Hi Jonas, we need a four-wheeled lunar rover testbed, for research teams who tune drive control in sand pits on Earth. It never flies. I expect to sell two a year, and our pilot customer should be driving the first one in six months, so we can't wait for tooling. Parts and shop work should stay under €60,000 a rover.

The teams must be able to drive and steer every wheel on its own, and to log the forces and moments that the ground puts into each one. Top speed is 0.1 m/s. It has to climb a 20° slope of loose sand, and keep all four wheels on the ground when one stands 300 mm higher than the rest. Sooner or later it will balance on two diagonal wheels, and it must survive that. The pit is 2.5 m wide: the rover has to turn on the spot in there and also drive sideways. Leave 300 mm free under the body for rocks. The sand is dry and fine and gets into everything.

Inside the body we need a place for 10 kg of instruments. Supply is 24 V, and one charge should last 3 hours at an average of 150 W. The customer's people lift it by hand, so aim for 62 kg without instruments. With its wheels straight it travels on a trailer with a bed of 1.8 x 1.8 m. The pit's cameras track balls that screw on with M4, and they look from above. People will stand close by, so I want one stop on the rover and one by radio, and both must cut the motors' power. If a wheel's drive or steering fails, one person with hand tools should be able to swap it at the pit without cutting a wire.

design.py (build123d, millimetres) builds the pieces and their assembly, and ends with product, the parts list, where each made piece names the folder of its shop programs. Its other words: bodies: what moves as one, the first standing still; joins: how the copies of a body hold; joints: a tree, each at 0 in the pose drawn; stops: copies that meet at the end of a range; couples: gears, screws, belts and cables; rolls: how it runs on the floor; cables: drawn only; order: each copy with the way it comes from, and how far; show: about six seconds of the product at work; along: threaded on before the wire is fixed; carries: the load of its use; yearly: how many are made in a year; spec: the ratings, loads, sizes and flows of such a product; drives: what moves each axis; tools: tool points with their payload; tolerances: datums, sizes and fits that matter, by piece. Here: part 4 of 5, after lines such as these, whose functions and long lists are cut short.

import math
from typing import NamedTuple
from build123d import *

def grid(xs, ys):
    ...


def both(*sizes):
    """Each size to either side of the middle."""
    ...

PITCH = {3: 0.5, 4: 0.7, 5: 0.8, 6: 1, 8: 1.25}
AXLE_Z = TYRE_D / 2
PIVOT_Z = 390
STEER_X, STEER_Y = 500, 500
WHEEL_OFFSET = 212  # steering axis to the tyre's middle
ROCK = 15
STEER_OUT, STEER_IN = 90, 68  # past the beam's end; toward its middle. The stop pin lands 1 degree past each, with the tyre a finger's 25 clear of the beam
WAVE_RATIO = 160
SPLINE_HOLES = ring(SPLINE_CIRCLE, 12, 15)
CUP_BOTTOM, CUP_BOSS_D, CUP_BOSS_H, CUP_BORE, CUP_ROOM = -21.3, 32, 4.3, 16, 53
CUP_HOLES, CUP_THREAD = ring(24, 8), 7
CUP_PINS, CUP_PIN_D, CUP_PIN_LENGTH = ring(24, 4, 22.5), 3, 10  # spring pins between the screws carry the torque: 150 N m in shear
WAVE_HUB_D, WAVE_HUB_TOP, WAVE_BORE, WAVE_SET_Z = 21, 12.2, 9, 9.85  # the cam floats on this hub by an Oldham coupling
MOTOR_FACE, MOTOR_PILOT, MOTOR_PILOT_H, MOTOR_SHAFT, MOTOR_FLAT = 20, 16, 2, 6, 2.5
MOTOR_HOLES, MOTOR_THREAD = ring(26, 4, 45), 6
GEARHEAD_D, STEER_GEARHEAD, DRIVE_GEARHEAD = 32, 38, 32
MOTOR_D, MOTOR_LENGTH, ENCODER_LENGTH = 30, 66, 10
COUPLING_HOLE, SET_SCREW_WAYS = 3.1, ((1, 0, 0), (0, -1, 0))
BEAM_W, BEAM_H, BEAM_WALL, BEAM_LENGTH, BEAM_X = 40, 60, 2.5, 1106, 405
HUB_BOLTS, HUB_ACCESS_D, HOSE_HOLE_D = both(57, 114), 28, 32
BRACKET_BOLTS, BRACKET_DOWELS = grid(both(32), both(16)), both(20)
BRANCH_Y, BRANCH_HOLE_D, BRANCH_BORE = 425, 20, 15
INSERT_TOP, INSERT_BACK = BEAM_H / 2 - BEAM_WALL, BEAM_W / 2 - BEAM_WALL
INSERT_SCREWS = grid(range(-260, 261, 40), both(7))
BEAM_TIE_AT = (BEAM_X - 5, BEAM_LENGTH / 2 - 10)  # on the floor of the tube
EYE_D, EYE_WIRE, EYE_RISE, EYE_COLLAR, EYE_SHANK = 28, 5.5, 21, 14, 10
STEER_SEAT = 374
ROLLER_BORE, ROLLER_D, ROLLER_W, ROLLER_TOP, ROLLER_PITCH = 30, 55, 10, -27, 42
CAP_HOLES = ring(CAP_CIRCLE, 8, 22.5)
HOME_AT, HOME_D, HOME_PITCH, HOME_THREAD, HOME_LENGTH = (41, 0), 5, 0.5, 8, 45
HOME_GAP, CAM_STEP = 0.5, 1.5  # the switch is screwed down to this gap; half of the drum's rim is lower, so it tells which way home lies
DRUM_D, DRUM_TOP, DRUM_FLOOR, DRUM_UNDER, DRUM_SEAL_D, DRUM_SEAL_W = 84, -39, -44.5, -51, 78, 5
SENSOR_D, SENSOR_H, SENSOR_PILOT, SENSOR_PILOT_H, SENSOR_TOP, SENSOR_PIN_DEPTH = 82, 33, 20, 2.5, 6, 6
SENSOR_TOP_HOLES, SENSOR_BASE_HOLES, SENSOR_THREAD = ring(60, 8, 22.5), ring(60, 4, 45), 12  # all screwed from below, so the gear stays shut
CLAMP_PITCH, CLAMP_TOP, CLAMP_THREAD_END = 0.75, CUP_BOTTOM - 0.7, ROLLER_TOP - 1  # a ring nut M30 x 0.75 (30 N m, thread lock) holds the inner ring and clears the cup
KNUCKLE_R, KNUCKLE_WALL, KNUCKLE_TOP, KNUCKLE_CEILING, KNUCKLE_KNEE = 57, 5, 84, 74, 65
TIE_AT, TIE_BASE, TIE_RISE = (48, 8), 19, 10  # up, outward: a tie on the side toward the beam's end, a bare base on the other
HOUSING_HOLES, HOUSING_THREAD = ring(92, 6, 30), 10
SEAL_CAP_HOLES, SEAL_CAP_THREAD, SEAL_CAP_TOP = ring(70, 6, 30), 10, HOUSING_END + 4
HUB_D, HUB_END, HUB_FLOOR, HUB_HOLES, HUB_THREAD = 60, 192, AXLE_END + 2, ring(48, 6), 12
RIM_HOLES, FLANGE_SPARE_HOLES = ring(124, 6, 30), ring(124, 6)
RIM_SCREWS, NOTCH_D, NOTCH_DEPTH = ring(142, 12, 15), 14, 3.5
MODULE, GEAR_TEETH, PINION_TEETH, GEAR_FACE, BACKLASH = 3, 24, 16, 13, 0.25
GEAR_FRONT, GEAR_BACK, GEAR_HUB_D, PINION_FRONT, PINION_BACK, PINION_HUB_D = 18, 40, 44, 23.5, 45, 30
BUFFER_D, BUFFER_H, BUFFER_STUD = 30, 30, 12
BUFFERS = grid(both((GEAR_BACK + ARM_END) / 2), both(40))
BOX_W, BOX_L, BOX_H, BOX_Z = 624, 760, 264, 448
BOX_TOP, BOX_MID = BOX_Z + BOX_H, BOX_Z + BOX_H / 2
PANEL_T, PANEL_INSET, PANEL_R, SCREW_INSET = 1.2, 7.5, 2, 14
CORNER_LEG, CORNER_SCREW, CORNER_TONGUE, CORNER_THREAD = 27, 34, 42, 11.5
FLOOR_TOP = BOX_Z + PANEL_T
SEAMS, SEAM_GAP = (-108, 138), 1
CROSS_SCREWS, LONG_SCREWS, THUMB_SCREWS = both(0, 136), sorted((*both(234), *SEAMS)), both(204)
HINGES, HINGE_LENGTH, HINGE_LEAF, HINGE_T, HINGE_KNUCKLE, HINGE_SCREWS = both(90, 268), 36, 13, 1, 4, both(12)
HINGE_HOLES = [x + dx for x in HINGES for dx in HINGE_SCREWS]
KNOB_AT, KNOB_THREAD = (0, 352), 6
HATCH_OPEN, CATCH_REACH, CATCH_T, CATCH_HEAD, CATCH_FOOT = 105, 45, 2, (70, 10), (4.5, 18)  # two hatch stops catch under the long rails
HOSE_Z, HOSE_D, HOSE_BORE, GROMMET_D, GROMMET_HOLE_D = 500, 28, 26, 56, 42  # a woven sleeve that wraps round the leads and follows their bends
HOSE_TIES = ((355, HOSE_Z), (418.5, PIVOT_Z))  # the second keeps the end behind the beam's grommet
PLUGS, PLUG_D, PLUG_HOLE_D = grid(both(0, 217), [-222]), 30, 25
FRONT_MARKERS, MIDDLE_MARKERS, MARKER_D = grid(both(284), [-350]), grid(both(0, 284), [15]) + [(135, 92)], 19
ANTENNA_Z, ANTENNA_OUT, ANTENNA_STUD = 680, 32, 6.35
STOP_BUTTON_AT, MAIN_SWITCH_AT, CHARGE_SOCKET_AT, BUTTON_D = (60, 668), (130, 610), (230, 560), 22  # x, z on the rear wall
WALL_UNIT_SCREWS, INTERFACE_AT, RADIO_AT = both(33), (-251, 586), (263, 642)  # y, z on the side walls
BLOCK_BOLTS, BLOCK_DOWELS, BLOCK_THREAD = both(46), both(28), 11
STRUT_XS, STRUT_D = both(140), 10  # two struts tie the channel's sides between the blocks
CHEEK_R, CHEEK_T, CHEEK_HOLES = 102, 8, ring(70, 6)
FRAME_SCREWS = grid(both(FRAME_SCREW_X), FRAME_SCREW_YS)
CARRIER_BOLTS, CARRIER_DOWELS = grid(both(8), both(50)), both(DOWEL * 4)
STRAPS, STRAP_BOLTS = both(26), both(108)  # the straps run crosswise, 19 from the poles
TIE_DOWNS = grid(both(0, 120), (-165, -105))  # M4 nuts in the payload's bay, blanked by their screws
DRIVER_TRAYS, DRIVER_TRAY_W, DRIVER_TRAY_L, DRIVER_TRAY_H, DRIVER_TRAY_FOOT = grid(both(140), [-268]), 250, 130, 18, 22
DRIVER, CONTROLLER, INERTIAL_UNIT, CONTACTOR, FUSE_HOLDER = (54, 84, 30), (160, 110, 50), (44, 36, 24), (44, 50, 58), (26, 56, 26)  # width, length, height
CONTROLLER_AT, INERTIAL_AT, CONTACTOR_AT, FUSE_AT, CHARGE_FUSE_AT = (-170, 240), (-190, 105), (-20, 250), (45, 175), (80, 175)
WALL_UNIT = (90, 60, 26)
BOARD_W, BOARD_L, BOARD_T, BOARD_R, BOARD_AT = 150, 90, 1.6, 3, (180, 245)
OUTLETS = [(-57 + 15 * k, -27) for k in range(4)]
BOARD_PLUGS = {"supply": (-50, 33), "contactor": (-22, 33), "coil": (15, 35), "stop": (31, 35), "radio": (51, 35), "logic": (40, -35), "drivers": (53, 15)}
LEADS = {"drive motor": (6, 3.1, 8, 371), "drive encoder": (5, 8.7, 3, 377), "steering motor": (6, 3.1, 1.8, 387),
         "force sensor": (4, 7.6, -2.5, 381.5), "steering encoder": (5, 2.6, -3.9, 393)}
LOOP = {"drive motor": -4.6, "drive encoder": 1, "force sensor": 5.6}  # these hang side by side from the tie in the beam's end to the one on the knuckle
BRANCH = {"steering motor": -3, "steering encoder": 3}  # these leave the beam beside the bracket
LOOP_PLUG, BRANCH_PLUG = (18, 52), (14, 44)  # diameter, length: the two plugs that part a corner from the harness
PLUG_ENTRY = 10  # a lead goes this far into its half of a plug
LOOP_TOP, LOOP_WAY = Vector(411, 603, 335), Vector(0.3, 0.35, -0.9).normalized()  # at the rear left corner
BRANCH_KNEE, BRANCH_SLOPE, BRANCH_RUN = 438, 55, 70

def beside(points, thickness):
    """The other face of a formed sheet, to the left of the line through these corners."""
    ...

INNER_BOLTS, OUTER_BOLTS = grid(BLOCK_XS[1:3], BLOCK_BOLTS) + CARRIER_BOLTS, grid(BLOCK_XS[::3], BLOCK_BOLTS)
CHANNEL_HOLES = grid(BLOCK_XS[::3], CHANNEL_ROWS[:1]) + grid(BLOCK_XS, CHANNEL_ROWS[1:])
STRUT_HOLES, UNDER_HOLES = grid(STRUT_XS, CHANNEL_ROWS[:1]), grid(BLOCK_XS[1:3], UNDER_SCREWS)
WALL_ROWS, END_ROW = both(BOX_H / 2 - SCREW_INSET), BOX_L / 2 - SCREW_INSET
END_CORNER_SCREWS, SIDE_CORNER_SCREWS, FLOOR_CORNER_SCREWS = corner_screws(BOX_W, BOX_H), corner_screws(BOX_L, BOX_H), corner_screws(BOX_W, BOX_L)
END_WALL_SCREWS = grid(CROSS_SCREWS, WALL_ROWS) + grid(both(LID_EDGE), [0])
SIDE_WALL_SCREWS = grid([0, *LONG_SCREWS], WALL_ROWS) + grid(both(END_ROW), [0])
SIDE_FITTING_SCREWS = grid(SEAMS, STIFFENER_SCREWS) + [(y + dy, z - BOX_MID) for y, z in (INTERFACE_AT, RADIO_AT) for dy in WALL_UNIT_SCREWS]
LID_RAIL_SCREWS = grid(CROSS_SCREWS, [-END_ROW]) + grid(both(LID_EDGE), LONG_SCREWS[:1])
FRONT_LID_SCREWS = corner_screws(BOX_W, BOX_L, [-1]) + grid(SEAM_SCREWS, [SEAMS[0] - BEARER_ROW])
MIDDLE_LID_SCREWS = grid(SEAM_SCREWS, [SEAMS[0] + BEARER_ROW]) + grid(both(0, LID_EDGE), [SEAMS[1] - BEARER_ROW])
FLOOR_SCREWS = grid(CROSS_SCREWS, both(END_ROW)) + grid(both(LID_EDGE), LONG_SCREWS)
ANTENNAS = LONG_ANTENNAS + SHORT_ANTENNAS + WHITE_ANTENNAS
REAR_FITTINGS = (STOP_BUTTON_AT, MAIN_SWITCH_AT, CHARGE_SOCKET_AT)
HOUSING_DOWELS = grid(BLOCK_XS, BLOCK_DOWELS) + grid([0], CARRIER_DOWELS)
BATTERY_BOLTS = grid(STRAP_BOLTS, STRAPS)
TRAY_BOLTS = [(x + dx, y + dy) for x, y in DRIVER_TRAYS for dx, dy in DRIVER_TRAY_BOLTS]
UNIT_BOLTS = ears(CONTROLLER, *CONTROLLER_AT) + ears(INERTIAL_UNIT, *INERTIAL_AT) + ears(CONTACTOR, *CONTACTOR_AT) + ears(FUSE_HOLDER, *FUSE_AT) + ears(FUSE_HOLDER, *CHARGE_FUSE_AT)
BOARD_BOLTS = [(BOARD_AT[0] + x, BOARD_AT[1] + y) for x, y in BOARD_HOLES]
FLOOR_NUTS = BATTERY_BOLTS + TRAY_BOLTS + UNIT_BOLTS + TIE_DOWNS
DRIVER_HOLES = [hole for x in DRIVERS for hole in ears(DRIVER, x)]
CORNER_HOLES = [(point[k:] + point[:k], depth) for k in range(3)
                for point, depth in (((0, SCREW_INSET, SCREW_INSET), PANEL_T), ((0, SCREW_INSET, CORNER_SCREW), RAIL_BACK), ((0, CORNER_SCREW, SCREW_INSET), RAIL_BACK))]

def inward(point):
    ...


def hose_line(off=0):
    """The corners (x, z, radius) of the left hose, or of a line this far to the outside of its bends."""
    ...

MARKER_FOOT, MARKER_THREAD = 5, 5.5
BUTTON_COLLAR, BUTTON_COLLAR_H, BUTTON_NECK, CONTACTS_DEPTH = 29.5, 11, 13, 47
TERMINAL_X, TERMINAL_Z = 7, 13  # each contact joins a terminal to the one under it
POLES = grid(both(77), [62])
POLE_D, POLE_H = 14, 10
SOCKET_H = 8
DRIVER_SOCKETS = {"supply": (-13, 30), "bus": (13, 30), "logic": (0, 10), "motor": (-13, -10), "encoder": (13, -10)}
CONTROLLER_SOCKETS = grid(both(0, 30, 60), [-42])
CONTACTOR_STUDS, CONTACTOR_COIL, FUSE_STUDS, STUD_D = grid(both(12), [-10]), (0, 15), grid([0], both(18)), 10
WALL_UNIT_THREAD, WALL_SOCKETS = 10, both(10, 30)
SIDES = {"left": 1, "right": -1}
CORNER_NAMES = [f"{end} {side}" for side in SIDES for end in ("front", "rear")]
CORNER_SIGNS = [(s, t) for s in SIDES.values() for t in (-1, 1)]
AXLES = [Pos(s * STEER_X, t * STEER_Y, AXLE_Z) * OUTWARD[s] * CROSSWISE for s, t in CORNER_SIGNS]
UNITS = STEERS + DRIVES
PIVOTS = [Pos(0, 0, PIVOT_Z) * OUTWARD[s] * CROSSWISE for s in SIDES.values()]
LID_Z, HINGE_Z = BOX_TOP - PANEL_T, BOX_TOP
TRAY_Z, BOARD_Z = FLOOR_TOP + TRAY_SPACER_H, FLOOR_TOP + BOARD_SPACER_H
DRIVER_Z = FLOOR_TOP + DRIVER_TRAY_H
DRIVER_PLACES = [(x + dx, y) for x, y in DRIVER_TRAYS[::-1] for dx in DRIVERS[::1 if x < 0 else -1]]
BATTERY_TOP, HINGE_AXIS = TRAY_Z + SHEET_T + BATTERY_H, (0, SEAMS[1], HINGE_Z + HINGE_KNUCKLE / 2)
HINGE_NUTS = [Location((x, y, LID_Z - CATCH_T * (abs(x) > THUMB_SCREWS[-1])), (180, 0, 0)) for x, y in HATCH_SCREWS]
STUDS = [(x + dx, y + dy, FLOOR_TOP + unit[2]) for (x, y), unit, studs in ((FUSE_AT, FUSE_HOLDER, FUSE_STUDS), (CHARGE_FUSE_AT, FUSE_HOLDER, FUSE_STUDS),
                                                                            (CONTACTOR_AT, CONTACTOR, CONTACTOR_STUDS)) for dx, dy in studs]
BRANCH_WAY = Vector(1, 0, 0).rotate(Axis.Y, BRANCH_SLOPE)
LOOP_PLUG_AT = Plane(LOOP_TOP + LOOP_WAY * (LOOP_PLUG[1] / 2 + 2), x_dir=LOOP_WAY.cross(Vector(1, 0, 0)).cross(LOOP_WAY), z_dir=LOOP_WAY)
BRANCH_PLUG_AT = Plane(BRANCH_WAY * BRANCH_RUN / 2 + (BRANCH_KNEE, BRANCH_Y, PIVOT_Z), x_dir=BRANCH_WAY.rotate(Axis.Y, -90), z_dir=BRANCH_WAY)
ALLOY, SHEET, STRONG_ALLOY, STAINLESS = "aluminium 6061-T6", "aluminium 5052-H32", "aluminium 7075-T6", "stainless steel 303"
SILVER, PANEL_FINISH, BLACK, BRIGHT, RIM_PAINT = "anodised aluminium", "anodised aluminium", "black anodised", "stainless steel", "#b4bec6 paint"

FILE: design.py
MADE = {
    (ALLOY, SILVER): ("Steering bracket", "Knuckle", "Axle housing", "Cup liner", "Seal cap", "Channel strut", "Spline ring", "Motor adapter",
                      "Bearing block", "Cheek", "Pinion carrier", "Pinion spacer", "Gear sleeve", "Lid bearer", "Wall stiffener"),
    (STRONG_ALLOY, SILVER): ("Bearing cap", "Mirrored bearing cap", "Output flange", "Wheel hub", "Wheel flange", "Pivot hub", "Stop arm", "Buffer bar"),
    (ALLOY, BLACK): ("Rocker beam", "Centre insert", "End insert"),
    ("aluminium 6063-T6", SILVER): ("Cross rail", "Long rail", "Upright"),
    (SHEET, PANEL_FINISH): ("Floor", "Front wall", "Rear wall", "Side wall", "Front lid", "Middle lid", "Hatch", "Hatch stop",
                            "Housing channel", "Battery tray", "Battery strap", "Driver tray"),
    (ALLOY, RIM_PAINT): ("Inner rim", "Outer rim"),
    (STAINLESS, BRIGHT): ("Axle", "Inner spacer", "Coupling", "Bearing clamp", "Pivot sleeve"),
    ("stainless steel 304", BRIGHT): ("Cup washer",),
    ("alloy steel 42CrMo4", "blackened steel"): ("Half shaft", "Cross pin"),
    ("FR4", "green plastic"): ("Power board",),
    (STRONG_ALLOY, RIM_PAINT): ("Rim ring",),
}


def bought(name, material, finish, grams, threads=()):
    return {"bought": name, "material": material, "finish": finish, "grams": grams, **({"threads": list(threads)} if threads else {})}


def thread(d, start, end, male=False, pitch=None):
    return {"male": male, "d": d, "pitch": pitch or PITCH[d], "from": list(start), "to": list(end)}


def tapped(points, d, z0, z1):
    return [thread(d, (x, y, z0), (x, y, z1)) for x, y in points]


def gear_motor(use, ratio, rpm, torque, grams):
    name = f"planetary gear motor 32 mm, brushless 24 V 60 W, {ratio} to 1, {rpm} rpm, {torque} N m, encoder 500 counts"
    return {f"{use} gearhead": bought(name, "stainless steel", BRIGHT, grams, tapped(MOTOR_HOLES, 3, 0, MOTOR_THREAD)),
            f"{use} motor": bought(name, "stainless steel", "#9c9088 paint", 260),
            f"{use} encoder": bought(name, "brass", "brass", 15),
            f"{use} motor shaft": bought(name, "stainless steel", BRIGHT, 8)}


def bearing(use, name, outer, inner):
    return {f"{use} bearing {part} ring": bought(name, "bearing steel", "ground steel", grams) for part, grams in (("outer", outer), ("inner", inner))}


def antenna(name, finish):
    return bought(f"rod antenna {name} on an SMA bulkhead elbow", "ABS", finish, 18, [thread(ANTENNA_STUD, (0, 0, -9), (0, 0, 0), True, 0.7)])


def wall_unit(name):
    return bought(name, "aluminium", "dark grey paint", 140, tapped(grid(WALL_UNIT_SCREWS, [0]), 3, 0, WALL_UNIT_THREAD))


WAVE_SET = f"strain wave reducer, cup component set 20, {WAVE_RATIO} to 1, 40 N m, Oldham hub, cup with four pin holes"
E_STOP, MAIN_SWITCH = "latching mushroom emergency stop switch for a 22 mm hole, two normally closed contacts, 24 V 3 A", "rotary main switch 22 mm, single pole, 32 V DC 25 A"
HINGE, MARKER, ROCKER_ENCODER = "butt hinge 36 x 26, stainless", "motion-capture marker 19 mm on an M4 base", "magnetic encoder ring and reader 44, bore 35, absolute"
TYRE, NECK = "pneumatic tyre 130/70-8 with inner tube, 390 x 124", [thread(BUTTON_D, (0, 0, -BUTTON_NECK), (0, 0, 0), True, 1.5)]
FASTENERS = {
    "ISO7380 M3x6": ("Floor screw", "End wall screw", "Side wall screw", "Fitting screw", "Lid rail screw", "Knob screw"), "ISO7380 M3x8": ("Hatch screw",),
    "ISO7380 M3x10": ("End corner screw", "Side corner screw", "Lid screw", "Hinge screw"), "ISO7380 M3x12": ("Floor corner screw",),
    "ISO7380 M4x6": ("Marker screw", "Driver screw"), "ISO7380 M4x8": ("Unit screw", "Payload screw"), "ISO7380 M5x10": ("Channel screw", "Strut screw", "Underside screw"), "ISO7380 M8x20": ("Shaft screw", "Axle screw"),
    "ISO4762 M3x8": ("Motor screw", "Bearer screw"), "ISO4762 M3x12": ("Frame screw",), "ISO4762 M3x14": ("Board screw",),
    "ISO4762 M3x12 class 12.9": ("Drive cup screw", "Steering cup screw"), "ISO4762 M3x25 class 12.9": ("Spline screw",),
    "ISO4762 M4x10": ("Bearing cap screw",), "ISO4762 M4x12": ("Seal cap screw",), "ISO4762 M4x12 class 12.9": ("Output flange screw",), "ISO4762 M4x20": ("Battery screw",),
    "ISO4762 M5x12": ("Block screw", "Cheek screw", "Reader screw"), "ISO4762 M5x16": ("Housing screw",), "ISO4762 M5x16 class 12.9": ("Bar screw",),
    "ISO4762 M6x30": ("Sensor screw",), "ISO4762 M6x20": ("Bracket screw", "Wheel flange screw"), "ISO4762 M8x20": ("Beam screw",),
    "ISO10642 M3x8": ("Insert screw",), "ISO4026 M3x8": ("Set screw",), "ISO7089 M3": ("Bearer washer",),
    "ISO4032 M3": ("Hinge nut",), "ISO2338 5x12": ("Block dowel", "Bracket dowel"), "ISO2338 5x14": ("Cap dowel", "Sensor dowel"),
    "CLINCH M3": ("Board nut",), "CLINCH M4": ("Floor nut", "Driver nut"),
}
LOCKS = {"Marker screw": " nylon patch"}  # a liquid lock would crack the marker's base
CUT_THREADS = {name: {"threads": [thread(ROLLER_BORE, (0, 0, z0), (0, 0, z1), male, CLAMP_PITCH)]}
               for name, z0, z1, male in (("Output flange", CLAMP_THREAD_END, CUP_BOTTOM, True), ("Bearing clamp", ROLLER_TOP, CLAMP_TOP, False))}
PIECES = {
    **{name: {"folder": name.lower().replace(" ", "_"), "material": material, "finish": finish, **CUT_THREADS.get(name, {})} for (material, finish), names in MADE.items() for name in names},
    **{name: {"bought": size + LOCKS.get(name, " thread lock") * name.endswith("screw"), "finish": "blackened steel" if name.startswith("Wheel") or "class" in size else BRIGHT} for size, names in FASTENERS.items() for name in names},
    **gear_motor("Steering", 8, 500, 0.4, 160), **gear_motor("Drive", 5, 800, 0.25, 120),
    **bearing("Steering", "crossed roller bearing 30 x 55 x 10, split outer ring, 8.36 kN", 71, 49),
    **bearing("Axle", "angular contact ball bearing 7905, 25 x 42 x 9, 25 degrees, sealed, flush ground", 28, 14),
    **bearing("Pivot", "ball bearing 6006-2RS, 30 x 55 x 13", 78, 38),
    "Circular spline": bought(WAVE_SET, "cast iron", "grey steel", 130),
    "Flexspline": bought(WAVE_SET, "alloy steel", "bright steel", 56),
    "Wave generator": bought(WAVE_SET, "bearing steel", "bright steel", 84,
                             [thread(3, Vector(way) * WAVE_BORE / 2 + (0, 0, WAVE_SET_Z), Vector(way) * WAVE_HUB_D / 2 + (0, 0, WAVE_SET_Z)) for way in SET_SCREW_WAYS]),
    **{f"{use} cup pin": bought(f"slotted spring pin ISO 8752 {CUP_PIN_D} x {CUP_PIN_LENGTH}, heavy duty, 6.32 kN", "spring steel", "oiled spring steel", 0.33) for use in ("Steering", "Drive")},
    "Steering seal": bought("rotary shaft seal 70 x 78 x 5, with a dust lip, NBR", "rubber NBR", "black rubber", 8),
    "Felt ring": bought("self-adhesive felt ring 70 x 76 x 4", "felt", "black felt", 1),
    "Seal track": bought("needle bearing inner ring LR 25 x 30 x 12.5, hardened to 60 HRC and ground", "bearing steel", "ground steel", 20),
    "Hub seal": bought("rotary shaft seal 30 x 40 x 7, type AS, NBR", "rubber NBR", "black rubber", 9),
    "Pivot seal": bought("rotary shaft seal 35 x 47 x 7, type AS, NBR", "rubber NBR", "black rubber", 12),
    "Force sensor": bought("six-axis force sensor 82 x 33, 2 kN, 150 N m, 5 V", "stainless steel", "chrome", 450, tapped(SENSOR_BASE_HOLES, 6, 0, SENSOR_THREAD)),
    "Home switch": bought("inductive home switch M5 x 0.5, 1 mm on all metals, 24 V, with thread lock", "stainless steel", BRIGHT, 5,
                          [thread(HOME_D, (0, 0, 0), (0, 0, HOME_LENGTH), True, HOME_PITCH)]),
    "Stop pin": bought("hardened dowel pin 5 m6 x 14, steel, ISO 8734", "bearing steel", "ground steel", 2.1),
    "Bevel gear": bought("bevel gear module 3, 24 teeth, hardened, bore 25 with keyway", "steel C45", "grey steel", 360),
    "Bevel pinion": bought("bevel gear module 3, 16 teeth, hardened, bore 14", "steel C45", "grey steel", 165),
    "Pinion bush": bought("flanged bush 12 x 14 x 15, bronze", "phosphor bronze", "bronze", 7),
    "Rocker buffer": bought("polyurethane bump stop 30 x 30, 90 Shore A, 5 kN, with an M8 stud 12 long", "TPU", "black rubber", 38, [thread(8, (0, 0, 0), (0, 0, BUFFER_STUD), True)]),
    "Rocker encoder ring": bought(ROCKER_ENCODER, "mild steel S235", "blackened steel", 44),
    "Rocker encoder reader": bought(ROCKER_ENCODER, "zinc", "zinc", 32),
    "Shaft key": bought("parallel key DIN6885 A 8 x 7 x 32, steel C45", "steel C45", "bright steel", 13),
    "Gear key": bought("parallel key DIN6885 A 8 x 7 x 45, steel C45", "steel C45", "bright steel", 19),
    "Axle key": bought("parallel key DIN6885 A 6 x 6 x 32, steel C45", "steel C45", "bright steel", 9),
    **{name: bought("shaft end washer 8.4 x 30 x 4", "steel C45", "zinc steel", 20) for name in ("Shaft washer", "Axle washer")},
    "Eye bolt": bought("eye bolt M6, ring 28, stainless A2", "stainless steel 304", BRIGHT, 23, [thread(6, (0, 0, -EYE_SHANK), (0, 0, 0), True)]),
    "Wheel bolt": bought("hex flange bolt M8 x 20, class 8.8, DIN 6921, thread lock", "steel", "blackened steel", 16.3, [thread(8, (0, 0, -20), (0, 0, 0), True)]),
    "Rim screw": bought("flanged button head screw M5 x 10, class 10.9, ISO 7380-2, zinc flake, thread lock", "steel", "zinc steel", 2.6, [thread(5, (0, 0, -10), (0, 0, 0), True)]),
    "Tyre": bought(TYRE, "rubber NR", "#74757a rubber", 2100),
    "Inner tube": bought(TYRE, "butyl rubber", "black rubber", 330),
    "Box corner": bought("three-way corner connector for 20 mm case profile, die-cast", "aluminium A380", "chrome", 55,
                         [thread(3, Vector(point) + inward(point) * depth, Vector(point) + inward(point) * CORNER_THREAD) for point, depth in CORNER_HOLES]),
    "Hinge fixed leaf": bought(HINGE, "stainless steel 304", BRIGHT, 5), "Hinge hatch leaf": bought(HINGE, "stainless steel 304", BRIGHT, 4),
    "Thumb screw": bought("knurled thumb screw M3 x 6, high", "stainless steel 303", BRIGHT, 7, [thread(3, (0, 0, -6), (0, 0, 0), True)]),
    "Hatch knob": bought("pull knob 10 x 18, tapped M3", "stainless steel 303", BRIGHT, 6, tapped([(0, 0)], 3, 0, KNOB_THREAD)),
    "Lid plug": bought("hole plug 25 mm, domed head 30", "PA6", "black plastic", 2),
    "Front cap": bought("hole plug 60 mm, flat head 66", "PA6", "black plastic", 10),
    "Hose grommet": bought("rubber sleeve grommet, hole 42, for a 28 mm hose", "rubber EPDM", "black rubber", 22),
    "Beam grommet": bought("rubber grommet for a 20 mm hole, 20 x 15", "rubber EPDM", "black rubber", 1),
    "Floor grommet": bought("rubber grommet for a 12 mm hole, 12 x 8", "rubber EPDM", "black rubber", 0.5),
    "Pivot grommet": bought("rubber grommet for a 32 mm hole, 32 x 28", "rubber EPDM", "black rubber", 2),
    "Hose": bought("woven wrap-around cable sleeve 28 x 26, polyester, 240 long", "fabric", "black rubber", 14),
    "Hose tie": bought("cable tie 2.5 x 160, nylon, closed on a 28 mm bundle", "PA6", "black plastic", 0.4),
    "Wheel plug": bought("inline circular plug and socket 18 x 52, keyed, IP67, 3 poles of 10 A and 14 for signals", "PA6", "black plastic", 22),
    "Steering plug": bought("inline circular plug and socket 14 x 44, keyed, IP67, 3 poles of 10 A and 10 for signals", "PA6", "black plastic", 13),
    "Tie base": bought("self-adhesive tie base 19 x 19", "PA6", "white plastic", 1),
    **{name: bought("self-adhesive tie base 19 x 19 with a cable tie", "PA6", "black plastic", 2) for name in ("Tie mount", "Beam tie mount")},
    "Marker base": bought(MARKER, "ABS", "black plastic", 1, tapped([(0, 0)], 4, 0, MARKER_THREAD)), "Marker ball": bought(MARKER, "ABS", "#a9a9a4 plastic", 3),
    "Long antenna": antenna("2.4 GHz, 88 long,", "black plastic"), "Short antenna": antenna("2.4 GHz, 66 long,", "black plastic"), "White antenna": antenna("920 MHz", "white plastic"),
    "Antenna nut": bought("SMA bulkhead nut 1/4-36", "brass", "brass", 1, [thread(ANTENNA_STUD, (0, 0, 0), (0, 0, 2.5), pitch=0.7)]),
    "Emergency stop body": bought(E_STOP, "PA6", "yellow plastic", 14, NECK), "Emergency stop head": bought(E_STOP, "PA6", "red plastic", 14),
    "Emergency stop contacts": bought(E_STOP, "PA6", "grey plastic", 28),
    "Main switch body": bought(MAIN_SWITCH, "PA6", "black plastic", 14, NECK), "Main switch knob": bought(MAIN_SWITCH, "PA6", "black plastic", 8),
    "Main switch contacts": bought(MAIN_SWITCH, "PA6", "grey plastic", 45),
    "Charge socket": bought("panel socket 22 mm, 3 shrouded female contacts, 10 A", "PA6", "black plastic", 20, NECK),
    "Socket cap": bought("rubber dust cap for a 22 mm socket", "rubber EPDM", "black rubber", 3),
    "Pole cap": bought("insulating terminal cap for a 14 mm pole", "rubber EPDM", "black rubber", 2),
    "Stud cap": bought("insulating terminal cap for a 10 mm stud", "rubber EPDM", "black rubber", 1),
    "Panel nut": bought("panel nut M22 x 1.5", "PA6", "grey plastic", 3, [thread(BUTTON_D, (0, 0, 0), (0, 0, 5), pitch=1.5)]),
    "Battery": bought("battery pack LiFePO4 24 V 20 Ah with protection board and thermistor", "ABS", "#27425f plastic", 4600),
    "Battery pad": bought("self-adhesive foam strip 20 x 3, 140 long", "foam EPDM", "black rubber", 1.2),
    "Channel seal": bought("self-adhesive foam strip 12 x 3, 592 long", "foam EPDM", "black rubber", 3),
    "Front seal": bought("self-adhesive foam strip 3 x 4, 1630 long", "foam EPDM", "black rubber", 3),
    "Middle seal": bought("self-adhesive foam strip 3 x 4, 1550 long", "foam EPDM", "black rubber", 3),
    "Hatch seal": bought("self-adhesive foam strips 3 x 4, 1020 long, and 8 x 8, 584 long", "foam EPDM", "black rubber", 6),
    "Tray spacer": bought("aluminium spacer 4.3 x 10 x 12", "aluminium", "aluminium", 2.1), "Board spacer": bought("aluminium spacer 3.2 x 6 x 8", "aluminium", "aluminium", 0.4),
    "Motor driver": bought("servo driver for a brushless motor, 24 V 5 A, 10 A peak, separate logic supply, short-circuit braking, CAN", "aluminium", "dark grey paint", 110),
    "Controller": bought("real-time controller with logger, fanless, 12 V 15 W, CAN", "aluminium", "black paint", 700),
    "Inertial unit": bought("inertial measurement unit, 5 V, CAN", "aluminium", "orange paint", 55),
    "Contactor": bought("DC contactor 50 A, coil 24 V 3 W", "PA6", "black plastic", 190),
    "Main fuse": bought("bolt-down fuse holder with a 20 A fuse, 32 V", "PA6", "black plastic", 45),
    "Charge fuse": bought("bolt-down fuse holder with a 10 A fuse, 32 V", "PA6", "black plastic", 45),
    "Force sensor interface": wall_unit("force sensor interface, two channels, 5 V 2 W, CAN"),
    "Radio stop receiver": wall_unit("radio stop receiver 920 MHz, 12 V 1 W, relay contact"), "Data radio": wall_unit("wireless LAN radio, three antenna ports, 12 V 4 W"),
}

# ---------------------------------------------------------------- bodies and joints

SCREWS_A_SET = {"Bracket screw": len(BRACKET_BOLTS), "Bracket dowel": len(BRACKET_DOWELS), "Bearing cap screw": len(CAP_HOLES), "Output flange screw": len(SENSOR_TOP_HOLES),
                "Sensor screw": len(SENSOR_BASE_HOLES), "Steering cup screw": len(CUP_HOLES), "Drive cup screw": len(CUP_HOLES), "Spline screw": len(SPLINE_HOLES),
                "Steering cup pin": len(CUP_PINS), "Drive cup pin": len(CUP_PINS), "Hose tie": len(HOSE_TIES),
                "Motor screw": len(MOTOR_HOLES), "Housing screw": len(HOUSING_HOLES), "Seal cap screw": len(SEAL_CAP_HOLES), "Wheel flange screw": len(HUB_HOLES),
                "Wheel bolt": len(RIM_HOLES), "Rim screw": len(RIM_SCREWS), "Strut screw": len(STRUT_HOLES),
                "Insert screw": len(INSERT_SCREWS), "Beam screw": len(HUB_BOLTS), "Cheek screw": len(CHEEK_HOLES),
                "End wall screw": len(END_WALL_SCREWS), "Side wall screw": len(SIDE_WALL_SCREWS), "Fitting screw": len(SIDE_FITTING_SCREWS),
                "End corner screw": len(END_CORNER_SCREWS), "Side corner screw": len(SIDE_CORNER_SCREWS), "Driver nut": len(DRIVER_HOLES),
                "Channel screw": len(CHANNEL_HOLES), "Hinge screw": len(HINGE_HOLES), "Hatch screw": len(HINGE_HOLES), "Hinge nut": len(HINGE_HOLES), "Wall stiffener": len(SEAMS),
                **dict.fromkeys(("Set screw", "Hatch stop", "Shaft washer", "Shaft screw", "Axle bearing outer ring", "Axle bearing inner ring",
                                 "Pivot bearing outer ring", "Pivot bearing inner ring"), 2)}


def of(k, *pieces):
    """The copies of these pieces that belong to side, corner or gear unit k."""
    return [f"{piece}-{k * SCREWS_A_SET.get(piece, 1) + n + 1}" for piece in pieces for n in range(SCREWS_A_SET.get(piece, 1))]


def nth(k, *pieces):
    return [f"{piece}-{k + 1}" for piece in pieces]


def run(piece, count, first=0):
    return [f"{piece}-{k + 1}" for k in range(first, first + count)]


def use(unit):
    return "Steering" if unit < 4 else "Drive"


def stator(unit):
    return (of(unit, "Circular spline", "Spline ring", "Motor adapter", "Spline screw", "Motor screw")
            + of(unit % 4, f"{use(unit)} gearhead", f"{use(unit)} motor", f"{use(unit)} encoder"))


def rotor(unit):
    return of(unit, "Wave generator", "Coupling", "Set screw") + of(unit % 4, f"{use(unit)} motor shaft")


def cup(unit):
    return of(unit, "Flexspline", "Cup washer") + of(unit % 4, f"{use(unit)} cup pin", f"{use(unit)} cup screw")


def bearing_cap(k):
    s, t = CORNER_SIGNS[k]
    return nth(k // 2, "Bearing cap" if s == t else "Mirrored bearing cap")


def hinge(name, on_body, moves, point, axis, **more):
    return {"name": name, "type": "hinge", "on": on_body, "moves": moves, "at": list(point), "axis": list(axis), **more}


BODIES, JOINTS, COUPLES, MOTORS, JOINS, STOPS = {"body": []}, [], [], [], [], []
for k, (side, s) in enumerate(SIDES.items()):
    BODIES[f"{side} rocker"] = of(k, "Half shaft", "Pivot bearing inner ring", "Gear key", "Shaft key", "Bevel gear", "Stop arm", "Gear sleeve", "Pivot sleeve", "Pivot hub", "Shaft washer",
                                  "Shaft screw", "Rocker beam", "Pivot grommet", "Centre insert", "Insert screw", "Beam screw") + ["Rocker encoder ring-1"] * (s > 0)
    JOINTS.append(hinge(f"{side} rocker", "body", f"{side} rocker", (s * BEAM_X, 0, PIVOT_Z), (1, 0, 0), range=[-ROCK, ROCK]))
    STOPS += [{"joint": f"{side} rocker", "at": t * ROCK, "between": [f"Stop arm-{k + 1}", f"Rocker buffer-{BUFFERS.index((s * BUFFERS[-1][0], t * BUFFERS[-1][1])) + 1}"]} for t in (-1, 1)]
    JOINS += [[*of(k, "Pivot seal", "Cheek"), "press"], [*of(k, "Pinion bush", "Bevel pinion"), "press"], [*of(k, "Hose grommet", "Side wall"), "snap"],
              [*of(k, "Pivot grommet", "Rocker beam"), "snap"], *([tie, *of(k, "Hose"), "tie"] for tie in of(k, "Hose tie")),
              [*of(k, "Hose", "Hose grommet"), "press"]]  # the grommet's sleeve is stretched over the hose
for k, (end, t) in enumerate((("front", -1), ("rear", 1))):
    BODIES[f"{end} pinion"] = of(k, "Bevel pinion", "Pinion bush")
    JOINTS.append(hinge(f"{end} pinion", "body", f"{end} pinion", (0, t * PINION_BACK, PIVOT_Z), (0, t, 0)))
    COUPLES.append({"follows": f"{end} pinion", "drive": "left rocker", "ratio": -GEAR_TEETH / PINION_TEETH, "between": [f"Bevel pinion-{k + 1}", "Bevel gear-1"]})
COUPLES.append({"follows": "right rocker", "drive": "front pinion", "ratio": PINION_TEETH / GEAR_TEETH, "between": ["Bevel gear-2", "Bevel pinion-1"]})
for k, (corner, (s, t)) in enumerate(zip(CORNER_NAMES, CORNER_SIGNS)):
    rocker, knuckle, wheel, steering = f"{corner.split()[1]} rocker", f"{corner} knuckle", f"{corner} wheel", f"{corner} steering"
    BODIES[rocker] += stator(k) + bearing_cap(k) + of(k, "End insert", "Eye bolt", "Steering bracket", "Bracket screw", "Bracket dowel", "Steering bearing outer ring",
                                                      "Cap dowel", "Bearing cap screw", "Felt ring", "Home switch", "Beam grommet", "Beam tie mount", "Wheel plug", "Steering plug")
    BODIES[knuckle] = cup(k) + stator(k + 4) + of(k, "Steering bearing inner ring", "Bearing clamp", "Output flange", "Steering seal", "Stop pin", "Output flange screw",
                                                  "Force sensor", "Sensor screw", "Sensor dowel", "Knuckle", "Axle housing", "Housing screw", "Axle bearing outer ring",
                                                  "Cup liner", "Seal cap", "Seal cap screw", "Hub seal", "Tie mount", "Tie base")
    BODIES[wheel] = cup(k + 4) + of(k, "Axle", "Axle bearing inner ring", "Inner spacer", "Seal track", "Axle key", "Wheel hub", "Axle washer", "Axle screw", "Wheel flange",
                                    "Wheel flange screw", "Inner rim", "Outer rim", "Rim ring", "Rim screw", "Wheel bolt", "Tyre", "Inner tube")
    steer_at, axle_at = (s * STEER_X, t * STEER_Y, STEER_SEAT + ROLLER_TOP), (s * (STEER_X + WHEEL_OFFSET), t * STEER_Y, AXLE_Z)
    JOINTS += [hinge(steering, rocker, knuckle, steer_at, (0, 0, 1), range=sorted((s * t * STEER_OUT, -s * t * STEER_IN))), hinge(wheel, knuckle, wheel, axle_at, (1, 0, 0))]
    # at 65 % in the strain wave set the gearheads give 41 and 26 N m without a break, and half as much again at peak; the controller caps steering at the set's 40
    for unit, joint, base, axis, rated, speed in ((k, steering, rocker, (0, 0, 1), 30, 18.75), (k + 4, wheel, knuckle, (1, 0, 0), 25, 30)):
        BODIES[f"{joint} rotor"] = rotor(unit)
        JOINTS.append(hinge(f"{joint} rotor", base, f"{joint} rotor", UNITS[unit].position, axis))
        COUPLES.append({"follows": f"{joint} rotor", "drive": joint, "ratio": -WAVE_RATIO, "between": of(unit, "Wave generator", "Flexspline"), "unit": True})
        MOTORS.append({"joint": joint, "by": of(k, f"{use(unit)} gearhead", f"{use(unit)} motor shaft"), "rated": rated, "peak": min(1.5 * rated, 40), "speed": speed, "brake": False})
    JOINS += [[*of(k, *pair), "press"] for pair in (("Steering seal", "Output flange"), ("Stop pin", "Output flange"), ("Hub seal", "Seal cap"),
                                                    ("Cap dowel", "Steering bracket"), ("Sensor dowel", "Knuckle"))]
    JOINS += [[*of(k, "Tyre", rim), "press"] for rim in ("Inner rim", "Outer rim")]  # the tube's air presses the beads against the lips
    JOINS += [[pin, f"Steering bracket-{k + 1}", "press"] for pin in of(k, "Bracket dowel")] + [[*of(k, "Felt ring"), *bearing_cap(k), "glue"]]
    JOINS += [[*of(k, *pair), "glue"] for pair in (("Tie mount", "Knuckle"), ("Tie base", "Knuckle"), ("Cup liner", "Axle housing"))]
    JOINS += [[pin, *of(k, seat), "press"] for pins, seat in (("Steering cup pin", "Output flange"), ("Drive cup pin", "Axle")) for pin in of(k, pins)]
    JOINS += [[f"{piece}-{k + 1}", f"Rocker beam-{k // 2 + 1}", how] for piece, how in (("Beam grommet", "snap"), ("Beam tie mount", "glue"))]
DOWELLED = [f"Bearing block-{n}" for n in (4, 2, 1, 3) for _ in BLOCK_DOWELS] + ["Pinion carrier-1"] * len(CARRIER_DOWELS)
JOINS += [[pin, seat, "press"] for pin, seat in zip(run("Block dowel", len(HOUSING_DOWELS)), DOWELLED)]
JOINS += [[plug, "Front lid-1", "snap"] for plug in run("Lid plug", len(PLUGS))] + [["Front cap-1", "Front wall-1", "snap"], ["Floor grommet-1", "Floor-1", "snap"]]
JOINS += [["Rocker encoder ring-1", "Gear sleeve-1", "glue"], *([*of(k, "Battery pad", "Battery strap"), "glue"] for k in range(len(STRAPS)))]
JOINS += [[seal, "Housing channel-1", "glue"] for seal in run("Channel seal", 2)] + [["Socket cap-1", "Charge socket-1", "press"]]
JOINS += [[seal, "Long rail-3", "glue"] for seal in ("Front seal-1", "Middle seal-1", "Hatch seal-1")]
JOINS += [[cap, "Battery-1", "press"] for cap in run("Pole cap", len(POLES))]
JOINS += [[cap, unit, "press"] for k, unit in enumerate(("Main fuse-1", "Charge fuse-1", "Contactor-1")) for cap in run("Stud cap", 2, 2 * k)]
TRAY_NUTS = [of(k, "Driver nut") for k in range(len(DRIVER_TRAYS))][::-1]
CLINCHED = run("Floor nut", len(FLOOR_NUTS)) + run("Board nut", len(BOARD_BOLTS))
JOINS += [[nut, "Floor-1", "press"] for nut in CLINCHED] + [[nut, f"Driver tray-{k + 1}", "press"] for k, nuts in enumerate(TRAY_NUTS) for nut in nuts]

# The hatch is lifted by its knob once the thumb screws are out, and leans on its stops past upright
THUMB_TURNS = 14 * 360

BODIES["hatch"] = [*run("Hinge hatch leaf", len(HINGES)), *of(0, "Hatch", "Hatch screw", "Hatch stop", "Hinge nut", "Hatch knob", "Knob screw")]
THUMB_JOINTS = [f"thumb screw {k + 1}" for k in range(len(THUMB_SCREWS))]
for k, (name, x) in enumerate(zip(THUMB_JOINTS, THUMB_SCREWS)):
    BODIES[name] = of(k, "Thumb screw")
    JOINTS.append({**hinge(name, "body", name, (x, END_ROW, BOX_TOP), (0, 0, 1)), "type": "screw", "pitch": PITCH[3], "range": [0, THUMB_TURNS], "comes_out": True})
JOINTS.append(hinge("hatch", "body", "hatch", HINGE_AXIS, (1, 0, 0), range=[0, HATCH_OPEN], holds_by="hand",
                    after=dict.fromkeys(THUMB_JOINTS, THUMB_TURNS)))
STOPS.append({"joint": "hatch", "at": HATCH_OPEN, "between": ["Hatch stop-2", "Long rail-4"]})

# ---------------------------------------------------------------- order of assembly

ABOVE, BELOW, FRONT, REAR = Vector(0, 0, 1), Vector(0, 0, -1), Vector(0, -1, 0), Vector(0, 1, 0)


def put(copies, way=None, travel=60):
    return {"put": copies, **({"from": list(way), "travel": travel} if way else {})}


def led(copies, *moves):
    """Along several straight moves, given from the place outward."""
    return {"put": copies, "path": [list(move) for move in moves]}


def in_turn(k, way, travel, *pieces):
    """These pieces of set k, one after the other, all from one side."""
    return [put(of(k, piece), way, travel) for piece in pieces]


def group(name, steps, way=None, travel=60):
    return [{"group": name, "steps": steps}, put([f"@{name}"], way, travel)]


def rings(k, use):
    return nth(k, f"{use} bearing outer ring", f"{use} bearing inner ring")


def way_in(frame, way):
    return (frame * Pos(*way)).position - frame.position


def gear_unit(unit):
    """Cup and circular spline go into their housing, then the motor with the wave generator on its shaft."""
    back, k = way_in(UNITS[unit], (0, 0, 1)), unit % 4
    motor = [put(of(k, *(f"{use(unit)} {part}" for part in ("gearhead", "motor", "encoder", "motor shaft")))),
             *in_turn(unit, -back, 40, "Motor adapter", "Motor screw", "Coupling", "Wave generator"),
             *(put([copy], way_in(UNITS[unit], way), 40) for copy, way in zip(of(unit, "Set screw"), SET_SCREW_WAYS))]
    return [put(of(unit, "Flexspline"), back, 90), put(of(k, f"{use(unit)} cup pin"), back, 90), put(of(unit, "Cup washer"), back, 90),
            put(of(k, f"{use(unit)} cup screw"), back, 90), *in_turn(unit, back, 70, "Circular spline", "Spline ring"),
            *group(f"{use(unit)} motor {k + 1}", motor, back, 70), put(of(unit, "Spline screw"), back, 150)]


def corner_module(k):
    out = Vector(CORNER_SIGNS[k][0], 0, 0)
    axle = [put(of(k, "Axle")), put(rings(2 * k, "Axle"), out, 100), put(of(k, "Inner spacer"), out, 100)]
    drive = [put(of(k, "Axle housing")), put(of(k, "Cup liner"), -out), *group(f"axle {k + 1}", axle, -out, 150),
             put(rings(2 * k + 1, "Axle"), out, 100), *in_turn(k, out, 70, "Seal cap", "Seal cap screw", "Seal track", "Hub seal"), put(of(k, "Axle key"), way_in(AXLES[k], (1, 0, 0)), 50),
             *in_turn(k, out, 70, "Wheel hub", "Axle washer", "Axle screw"), *gear_unit(k + 4)]
    output = [put(of(k, "Output flange")), *in_turn(k, ABOVE, 60, "Stop pin", "Steering seal")]
    knuckle = [put(of(k, "Knuckle")), put(of(k, "Sensor dowel"), ABOVE), put(of(k, "Tie mount"), REAR * CORNER_SIGNS[k][1]), put(of(k, "Tie base"), FRONT * CORNER_SIGNS[k][1])]
    return [put(of(k, "Steering bracket")), put(of(k, "Bracket dowel"), -out), put(of(k, "Cap dowel"), BELOW), put(rings(k, "Steering"), BELOW), put(bearing_cap(k), BELOW),
            *in_turn(k, BELOW, 60, "Bearing cap screw", "Felt ring"), *group(f"output {k + 1}", output, BELOW), *in_turn(k, ABOVE, 100, "Bearing clamp", "Home switch"), *gear_unit(k),
            *in_turn(k, BELOW, 60, "Force sensor", "Output flange screw"), *group(f"knuckle {k + 1}", knuckle, BELOW), put(of(k, "Sensor screw"), BELOW, 170),
            *group(f"wheel drive {k + 1}", drive, out, 140), put(of(k, "Housing screw"), -out, 130)]


def half_axle(k):
    out, key_way = way_in(PIVOTS[k], (0, 0, 1)), way_in(PIVOTS[k], (1, 0, 0))
    encoder = [put(["Rocker encoder ring-1"], -out, 120), put(["Rocker encoder reader-1"], ABOVE), put(run("Reader screw", 2), -out, 130)] * (k == 0)
    return [put(of(k, "Half shaft")), put(nth(k, "Bearing block"), -out, 140), put(rings(2 * k, "Pivot"), -out, 140), put(of(k, "Gear sleeve"), -out, 90), *encoder,
            put(of(k, "Gear key"), key_way), *in_turn(k, -out, 60, "Stop arm", "Bevel gear"), *(put([copy], -out) for copy in nth(2 * k, "Shaft washer", "Shaft screw")),
            put(nth(k + 2, "Bearing block"), out, 120), put(rings(2 * k + 1, "Pivot"), out, 120), *in_turn(k, out, 120, "Cheek", "Cheek screw", "Pivot sleeve", "Pivot seal"),
            put(of(k, "Shaft key"), key_way), put(of(k, "Pivot hub"), out), *(put([copy], out) for copy in nth(2 * k + 1, "Shaft washer", "Shaft screw"))]


def side_of_chassis(k):
    out = way_in(PIVOTS[k], (0, 0, 1))
    beam = [put(of(k, "Rocker beam")), put(of(k, "Centre insert"), REAR, BEAM_LENGTH), put(of(k, "Insert screw"), ABOVE),
            put(nth(2 * k, "End insert"), FRONT, 120), put(nth(2 * k + 1, "End insert"), REAR, 120), put(run("Eye bolt", 2, 2 * k), ABOVE),
            put(run("Beam grommet", 2, 2 * k) + of(k, "Pivot grommet"), out), put(nth(2 * k, "Beam tie mount"), FRONT), put(nth(2 * k + 1, "Beam tie mount"), REAR)]
    corners = [step for n in (2 * k, 2 * k + 1) for step in (*group(f"corner {n + 1}", corner_module(n), out), put(of(n, "Bracket screw"), -out))]
    return [*group(f"beam {k + 1}", beam, out), put(of(k, "Beam screw"), out), put(of(k, "Hose"), out, 160), {**put(of(k, "Hose tie")), "in_place": "tied"}, *corners,
            put(run("Wheel plug", 2, 2 * k) + run("Steering plug", 2, 2 * k), BELOW)]


def side_wall(k):
    out = way_in(PIVOTS[k], (0, 0, 1))
    wall = [put(of(k, "Side wall")), put(of(k, "Wall stiffener", "Force sensor interface") + [("Radio stop receiver-1", "Data radio-1")[k]], -out),
            *in_turn(k, out, 40, "Fitting screw", "Hose grommet")]
    return [*group(f"side wall {k + 1}", wall, out), put(of(k, "Side corner screw", "Side wall screw"), out, 30)]


def wheel_steps(k):
    """The wheel is screwed together on the bench, and stays so when the black bolts take it off its flange."""
    out = Vector(CORNER_SIGNS[k][0], 0, 0)
    wheel = [put(of(k, "Tyre", "Inner tube")), put(of(k, "Inner rim"), -out, 90), put(of(k, "Outer rim"), out, 90), put(of(k, "Rim ring"), out, 90), put(of(k, "Rim screw"), -out, 90)]
    return [*in_turn(k, out, 60, "Wheel flange", "Wheel flange screw"), *group(f"wheel {k + 1}", wheel, out, 90), put(of(k, "Wheel bolt"), out, 100)]


def markers(first, count):
    return [*(put(nth(k, "Marker base", "Marker ball"), ABOVE) for k in range(first, first + count)), put(run("Marker screw", count, first), BELOW)]


LEFT = Vector(1, 0, 0)
PINION_STEPS = [put(["Pinion carrier-1"]),
                *(step for k, way in enumerate((FRONT, REAR)) for step in group(f"pinion {k + 1}", [put(of(k, "Bevel pinion")), put(of(k, "Pinion bush"), way)], BELOW)),
                put(["Pinion spacer-1"], BELOW), put(["Cross pin-1"], FRONT, 130)]
REAR_WALL_STEPS = [put(["Rear wall-1"]), put(run("Long antenna", 2) + ["Short antenna-1"] + run("White antenna", 2) + ["Charge socket-1"], REAR),
                   put(["Emergency stop body-1", "Emergency stop head-1"], REAR), put(["Main switch body-1", "Main switch knob-1"], REAR),
                   put(run("Antenna nut", len(ANTENNAS)) + run("Panel nut", len(REAR_FITTINGS)), FRONT), put(["Emergency stop contacts-1", "Main switch contacts-1"], FRONT),
                   put(["Socket cap-1"], REAR)]
CHANNEL_STEPS = [put(["Housing channel-1"]), put(run("Channel strut", len(STRUT_XS)), ABOVE, 110), put(of(0, "Strut screw"), FRONT), put(of(1, "Strut screw"), REAR),
                 put(run("Channel seal", 2), ABOVE)]
TOP_FRAME_STEPS = [put(["Lid bearer-1"]), put(run("Long rail", 2, 2), ABOVE), put(["Lid bearer-2"], BELOW), *(put(run(piece, 4), BELOW) for piece in ("Bearer washer", "Bearer screw"))]
STOP_NUTS = [nut for nut, place in zip(of(0, "Hinge nut"), HINGE_NUTS) if place.position.Z < LID_Z]
HATCH_STEPS = [put(["Hatch-1"]), *(put(nth(k, "Hinge fixed leaf", "Hinge hatch leaf"), ABOVE) for k in range(len(HINGES))),
               put(of(0, "Hatch screw", "Hatch knob"), ABOVE), put([nut for nut in of(0, "Hinge nut", "Knob screw") if nut not in STOP_NUTS], BELOW)]
ORDER = [
    put(["Floor-1"]), put(CLINCHED, BELOW), put(["Floor grommet-1", *run("Buffer bar", 2)], ABOVE), put(run("Rocker buffer", len(BUFFERS)), BELOW), *group("pinions", PINION_STEPS, BELOW),
    *(step for k, (side, s) in enumerate(SIDES.items())  # each is lifted beside the pinions and pushed into mesh
      for step in ({"group": f"{side} half axle", "steps": half_axle(k)}, led([f"@{side} half axle"], LEFT * 10 * s, BELOW * 130))),
    put(run("Block dowel", len(HOUSING_DOWELS)), ABOVE), put(run("Block screw", len(OUTER_BOLTS)) + run("Bar screw", len(INNER_BOLTS)), ABOVE),
    *group("channel", CHANNEL_STEPS, BELOW, 120), put(run("Underside screw", len(UNDER_HOLES)), BELOW),
    put(of(0, "Channel screw"), FRONT), put(of(1, "Channel screw"), REAR),
    put(run("Tray spacer", len(BATTERY_BOLTS)) + run("Board spacer", len(BOARD_BOLTS)), ABOVE),
    *(step for k, nuts in enumerate(TRAY_NUTS) for step in group(f"driver tray {k + 1}", [put(of(k, "Driver tray")), put(nuts, BELOW)], ABOVE)),
    put(["Battery tray-1", "Power board-1", "Controller-1", "Inertial unit-1", "Contactor-1", "Main fuse-1", "Charge fuse-1"], ABOVE),
    put(run("Unit screw", len(TRAY_BOLTS + UNIT_BOLTS)) + run("Payload screw", len(TIE_DOWNS)), ABOVE, 90),
    put(run("Motor driver", len(UNITS)), ABOVE), put(run("Driver screw", 2 * len(UNITS)) + run("Board screw", len(BOARD_BOLTS)), ABOVE),
    put(["Battery-1"], ABOVE, 100), *(step for k in range(len(STRAPS)) for step in group(f"strap {k + 1}", [put(of(k, "Battery strap")), put(of(k, "Battery pad"), BELOW)], ABOVE, 160)),
    put(run("Battery screw", len(BATTERY_BOLTS)), ABOVE, 160), put(run("Pole cap", len(POLES)) + run("Stud cap", len(STUDS)), ABOVE),
    put(run("Box corner", 4), ABOVE), *(put([rail], way) for rail, way in zip(run("Cross rail", 2) + run("Long rail", 2), (FRONT, REAR, -LEFT, LEFT))),
    put(run("Floor corner screw", len(FLOOR_CORNER_SCREWS)) + run("Floor screw", len(FLOOR_SCREWS)), BELOW, 30), put(run("Frame screw", len(FRAME_SCREWS)), ABOVE),
    put(run("Upright", 4), ABOVE), put(run("Box corner", 4, 4), ABOVE),
    put(run("Cross rail", 2, 2), ABOVE), *group("top frame", TOP_FRAME_STEPS, ABOVE),
    put(["Front seal-1", "Middle seal-1", "Hatch seal-1"], ABOVE),
    *group("front wall", [put(["Front wall-1"]), put(["Front cap-1"], FRONT)], FRONT), put(of(0, "End corner screw", "End wall screw"), FRONT), *side_wall(0), *side_wall(1),
    *side_of_chassis(0), *side_of_chassis(1), *(step for k in range(4) for step in wheel_steps(k)),
    *group("front lid", [put(["Front lid-1"]), put(run("Lid plug", len(PLUGS)), ABOVE), *markers(0, len(FRONT_MARKERS))], ABOVE),
    *group("middle lid", [put(["Middle lid-1"]), *markers(len(FRONT_MARKERS), len(MIDDLE_MARKERS))], ABOVE),
    put(run("Lid screw", len(FRONT_LID_SCREWS + MIDDLE_LID_SCREWS)) + run("Lid rail screw", len(LID_RAIL_SCREWS)), ABOVE),
    *group("hatch", HATCH_STEPS, ABOVE), put(of(0, "Hinge screw"), ABOVE),
    *(led(copies, BELOW * 20, LEFT * -50 * s, REAR * 320) for k, s in enumerate((-1, 1)) for copies in (nth(k, "Hatch stop"), STOP_NUTS[2 * k:2 * k + 2])),
    *group("rear wall", REAR_WALL_STEPS, REAR, 80), put(of(1, "End corner screw", "End wall screw"), REAR), put(run("Thumb screw", len(THUMB_SCREWS)), ABOVE),
]

# ---------------------------------------------------------------- cables

BEND = 3.3  # diameters


def along(body, corners, d):
    """Points and directions along straight runs between these corners, each rounded to the cable's bend or to its own radius."""
    points = [Vector(*corner[:3]) for corner in corners]
    ways = [(b - a).normalized() for a, b in zip(points, points[1:])]
    out = [(points[0], ways[0])]
    for corner, point, before, after in zip(corners[1:], points[1:], ways, ways[1:]):
        radius, half = corner[3] if len(corner) > 3 else BEND * d, math.radians(before.get_angle(after)) / 2
        middle = point + (after - before).normalized() * radius * (1 / math.cos(half) - 1)
        out += [(point - before * radius * math.tan(half), before), (middle, (before + after).normalized()), (point + after * radius * math.tan(half), after)]
    out.append((points[-1], ways[-1]))
    return [(body, point, way) for k, (point, way) in enumerate(out) if k == 0 or (point - out[k - 1][0]).length > 1]


def cable(d, through, finish="black rubber"):
    return {"d": d, "finish": finish, "through": [[body, [round(v, 2) for v in point], [round(v, 3) for v in way]] for body, point, way in through]}


def inside(d, finish, *corners):
    return cable(d, along("body", corners, d), finish)


def bridge(d, finish, first, last, rise, *between):
    """From one upright socket or stud over to another."""
    level = max(first[2], last[2]) + rise
    return inside(d, finish, first, *((x, y, level) for x, y, *_ in (first, *between, last)), last)


def socket(unit_at, point, z):
    return (unit_at[0] + point[0], unit_at[1] + point[1], z + SOCKET_H - 1)


def driver(n, name):
    return socket(DRIVER_PLACES[n], DRIVER_SOCKETS[name], DRIVER_Z + DRIVER[2])


def wall_socket(s, unit_at, n):
    return (s * (BOX_W / 2 - PANEL_T - WALL_UNIT[2] - SOCKET_H + 1), unit_at[0] + WALL_SOCKETS[n], unit_at[1])


def to_wall(d, finish, first, s, unit_at, n, *between, stand_off=35):
    """From an upright socket to a unit on a side wall."""
    x, y, z = wall_socket(s, unit_at, n)
    return inside(d, finish, first, (*first[:2], z), *((*point, z) for point in between), (x - s * stand_off, y, z), (x, y, z))


def to_rear(d, finish, first, x, z, depth, stand_off=40):
    """From an upright socket or stud to a fitting in the rear wall."""
    return inside(d, finish, first, (*first[:2], z), (x, BOX_L / 2 - depth - stand_off, z), (x, BOX_L / 2 - depth, z))


LANE_X, MOTOR_TOP = BEAM_X, STEER_SEAT + MOTOR_FACE + STEER_GEARHEAD + MOTOR_LENGTH


def corner_cables(k, lead):
    """From the box through hose and beam to a corner's plug, and from that to the motor or sensor; set out for the rear left corner."""
    (s, t), corner, (d, across, off, level) = CORNER_SIGNS[k], CORNER_NAMES[k], LEADS[lead]
    rocker, knuckle = f"{corner.split()[1]} rocker", f"{corner} knuckle"
    if lead == "force sensor":
        x, y, z = wall_socket(s, INTERFACE_AT, 0 if t < 0 else 3)
        start = [(x, y, z), (x - s * (20 + 4 * t), y, z), (x - s * (20 + 4 * t), -40, z - 60)]
    else:
        x, y, z = driver(2 * k + lead.startswith("drive"), lead.split()[1])
        start = [(x, y, z), (x, y, z + 50 + off), (s * (215 + 3 * across + 8 * t), -130, z + 50 + off)]
    start = [(s * x, t * y, z) for x, y, z in start]
    hose = [(x, across, z, *radius) for x, z, *radius in hose_line(off)[1:-1]]
    way = along("body", [*start, (start[-1][0], across, HOSE_Z + off), *hose, (LANE_X, across, PIVOT_Z - off), (LANE_X, 60, PIVOT_Z - off)], d)[:-1]
    way += [(rocker, (LANE_X, 70, PIVOT_Z - off), (0, 1, 0))]
    if lead in LOOP:
        twin = LOOP[lead]
        tie = (STEER_X + TIE_AT[1], STEER_Y + KNUCKLE_R + TIE_RISE, AXLE_Z + TIE_AT[0] + twin)
        if lead == "force sensor":
            plug = (STEER_X - SENSOR_D / 2 - 6.5, STEER_Y, STEER_SEAT + DRUM_UNDER - 0.75 * SENSOR_H)
            end = [(436, 524, 262), (436, *plug[1:]), plug]
        else:
            reach = 423 - 1.6 * twin
            end = [(reach, STEER_Y, 241 + twin / 2), (reach, STEER_Y, AXLE_Z + MOTOR_D / 2 - 0.5)]
        half = LOOP_PLUG[1] / 2
        mated = [(rocker, LOOP_PLUG_AT.from_local_coords((twin, 0, z)), LOOP_WAY) for z in both(half - PLUG_ENTRY, half + 2)]
        way += [(rocker, (LANE_X, 150, level), (0, 1, 0)),
                *((rocker, (BEAM_TIE_AT[0] + twin, y, PIVOT_Z - INSERT_TOP + TIE_RISE), (0, 1, 0)) for y in (340, BEAM_LENGTH / 2 - 6)), *mated[:2]]
        tail = [*mated[2:], (rocker, (438 + twin, 634, 258 + twin / 2), (0.5, 0.2, -0.85)), (knuckle, (496, 638, 224 + twin), (1, -0.2, 0.05)),
                (knuckle, (tie[0] + 29, 593, tie[2]), (0, -1, 0)), (knuckle, (tie[0] + 21.5, 574.5, tie[2]), (-0.7, -0.7, 0)), (knuckle, tie, (-1, 0, 0)),
                *along(knuckle, [(490, *tie[1:]), (475, *tie[1:]), *end], d)[1:]]
    else:
        twin, top = BRANCH[lead], MOTOR_TOP + (-3 if lead == "steering motor" else 4)
        low = BRANCH_WAY * BRANCH_RUN + (BRANCH_KNEE, 0, PIVOT_Z)
        dip = beside([(LANE_X, PIVOT_Z), (BRANCH_KNEE, PIVOT_Z), (low.X, low.Z), (STEER_X + 8, low.Z), (STEER_X, top)], twin)
        corners = [(x, y, z) for (x, z), y in zip(dip, (BRANCH_Y, BRANCH_Y, BRANCH_Y, 440))]
        first, second = (tuple(BRANCH_PLUG_AT.from_local_coords((twin, 0, z))) for z in both(BRANCH_PLUG[1] / 2 - PLUG_ENTRY))
        way += along(rocker, [(LANE_X, 150, level), *corners[:2], first], d)
        tail = along(rocker, [second, *corners[2:], (STEER_X - twin, 452, top), (STEER_X - twin, STEER_Y - MOTOR_D / 2 + 1, top)], d)
    return [cable(d, [(body, (s * x, t * y, z), (s * u, t * v, w)) for body, (x, y, z), (u, v, w) in part]) for part in (way, tail)]


def home_lead(k):
    """From the home switch up the steering motor to the encoder's plug."""
    (s, t), rocker = CORNER_SIGNS[k], f"{CORNER_NAMES[k].split()[1]} rocker"
    foot, top = STEER_SEAT + DRUM_TOP + HOME_GAP + HOME_LENGTH, MOTOR_TOP + 4
    corners = [(HOME_AT[0], 0, foot), (HOME_AT[0], 0, 402), (12, -24, 402), (0, -24, 420), (0, -24, top), (0, 1 - MOTOR_D / 2, top)]
    return cable(2, along(rocker, [(s * (STEER_X + u), t * (STEER_Y + v), z) for u, v, z in corners], 2))


RED, BLUE, GREY = "red rubber", "blue rubber", "grey rubber"
PLUG = {name: (BOARD_AT[0] + x, BOARD_AT[1] + y, BOARD_Z + BOARD_T) for name, (x, y) in {**BOARD_PLUGS, **dict(enumerate(OUTLETS))}.items()}
MINUS_POLE, PLUS_POLE = ((x, y, BATTERY_TOP + POLE_H) for x, y in POLES)
FUSE_IN, FUSE_OUT, CHARGE_IN, CHARGE_OUT = ((x, y, z + SOCKET_H) for x, y, z in STUDS[:4])
CONTACTS = [socket(CONTACTOR_AT, point, FLOOR_TOP + CONTACTOR[2] + 1) for point in (*CONTACTOR_STUDS, CONTACTOR_COIL)]
PORTS = [socket(CONTROLLER_AT, point, FLOOR_TOP + CONTROLLER[2]) for point in CONTROLLER_SOCKETS]
BUS_ORDER = sorted(range(len(UNITS)), key=lambda n: DRIVER_PLACES[n][0])
XT60, XT30 = 3.6, 2.5  # half the pitch of these plugs' poles
SWITCH_INLET, SWITCH_OUTLET = TERMINAL_Z, -TERMINAL_Z


def pole(plug, off):
    return (plug[0] + off, *plug[1:])


def to_switch(d, first, terminal, off=0, stand_off=40):
    """To the main switch's inlet or outlet; two leads lie side by side under the inlet's screw."""
    return to_rear(d, RED, first, MAIN_SWITCH_AT[0] + off, MAIN_SWITCH_AT[1] + terminal, CONTACTS_DEPTH - 2, stand_off)


def supply_leads(n):
    """Plus and minus from a corner's outlet to one of its two drivers; two leads lie side by side in each pole of the plug."""
    (x, y, z), off = PLUG[3 - n // 2], 1.25
    plug = (x, y + (off if n % 2 else -off), z)
    return [bridge(2.4, finish, pole(plug, s * XT30), pole(driver(n, "supply"), s * XT30), 60 + 5 * n + s * off, (205 - 6 * n + s * XT30, -195))
            for finish, s in ((RED, 1), ("black rubber", -1))]


def aerial_lead(x, s, n):
    radio, y, z = wall_socket(s, RADIO_AT, n)
    return inside(2.5, "black rubber", (radio, y, z), (radio - s * 25, y, z), (x, 340, ANTENNA_Z), (x, BOX_L / 2 - 9, ANTENNA_Z))
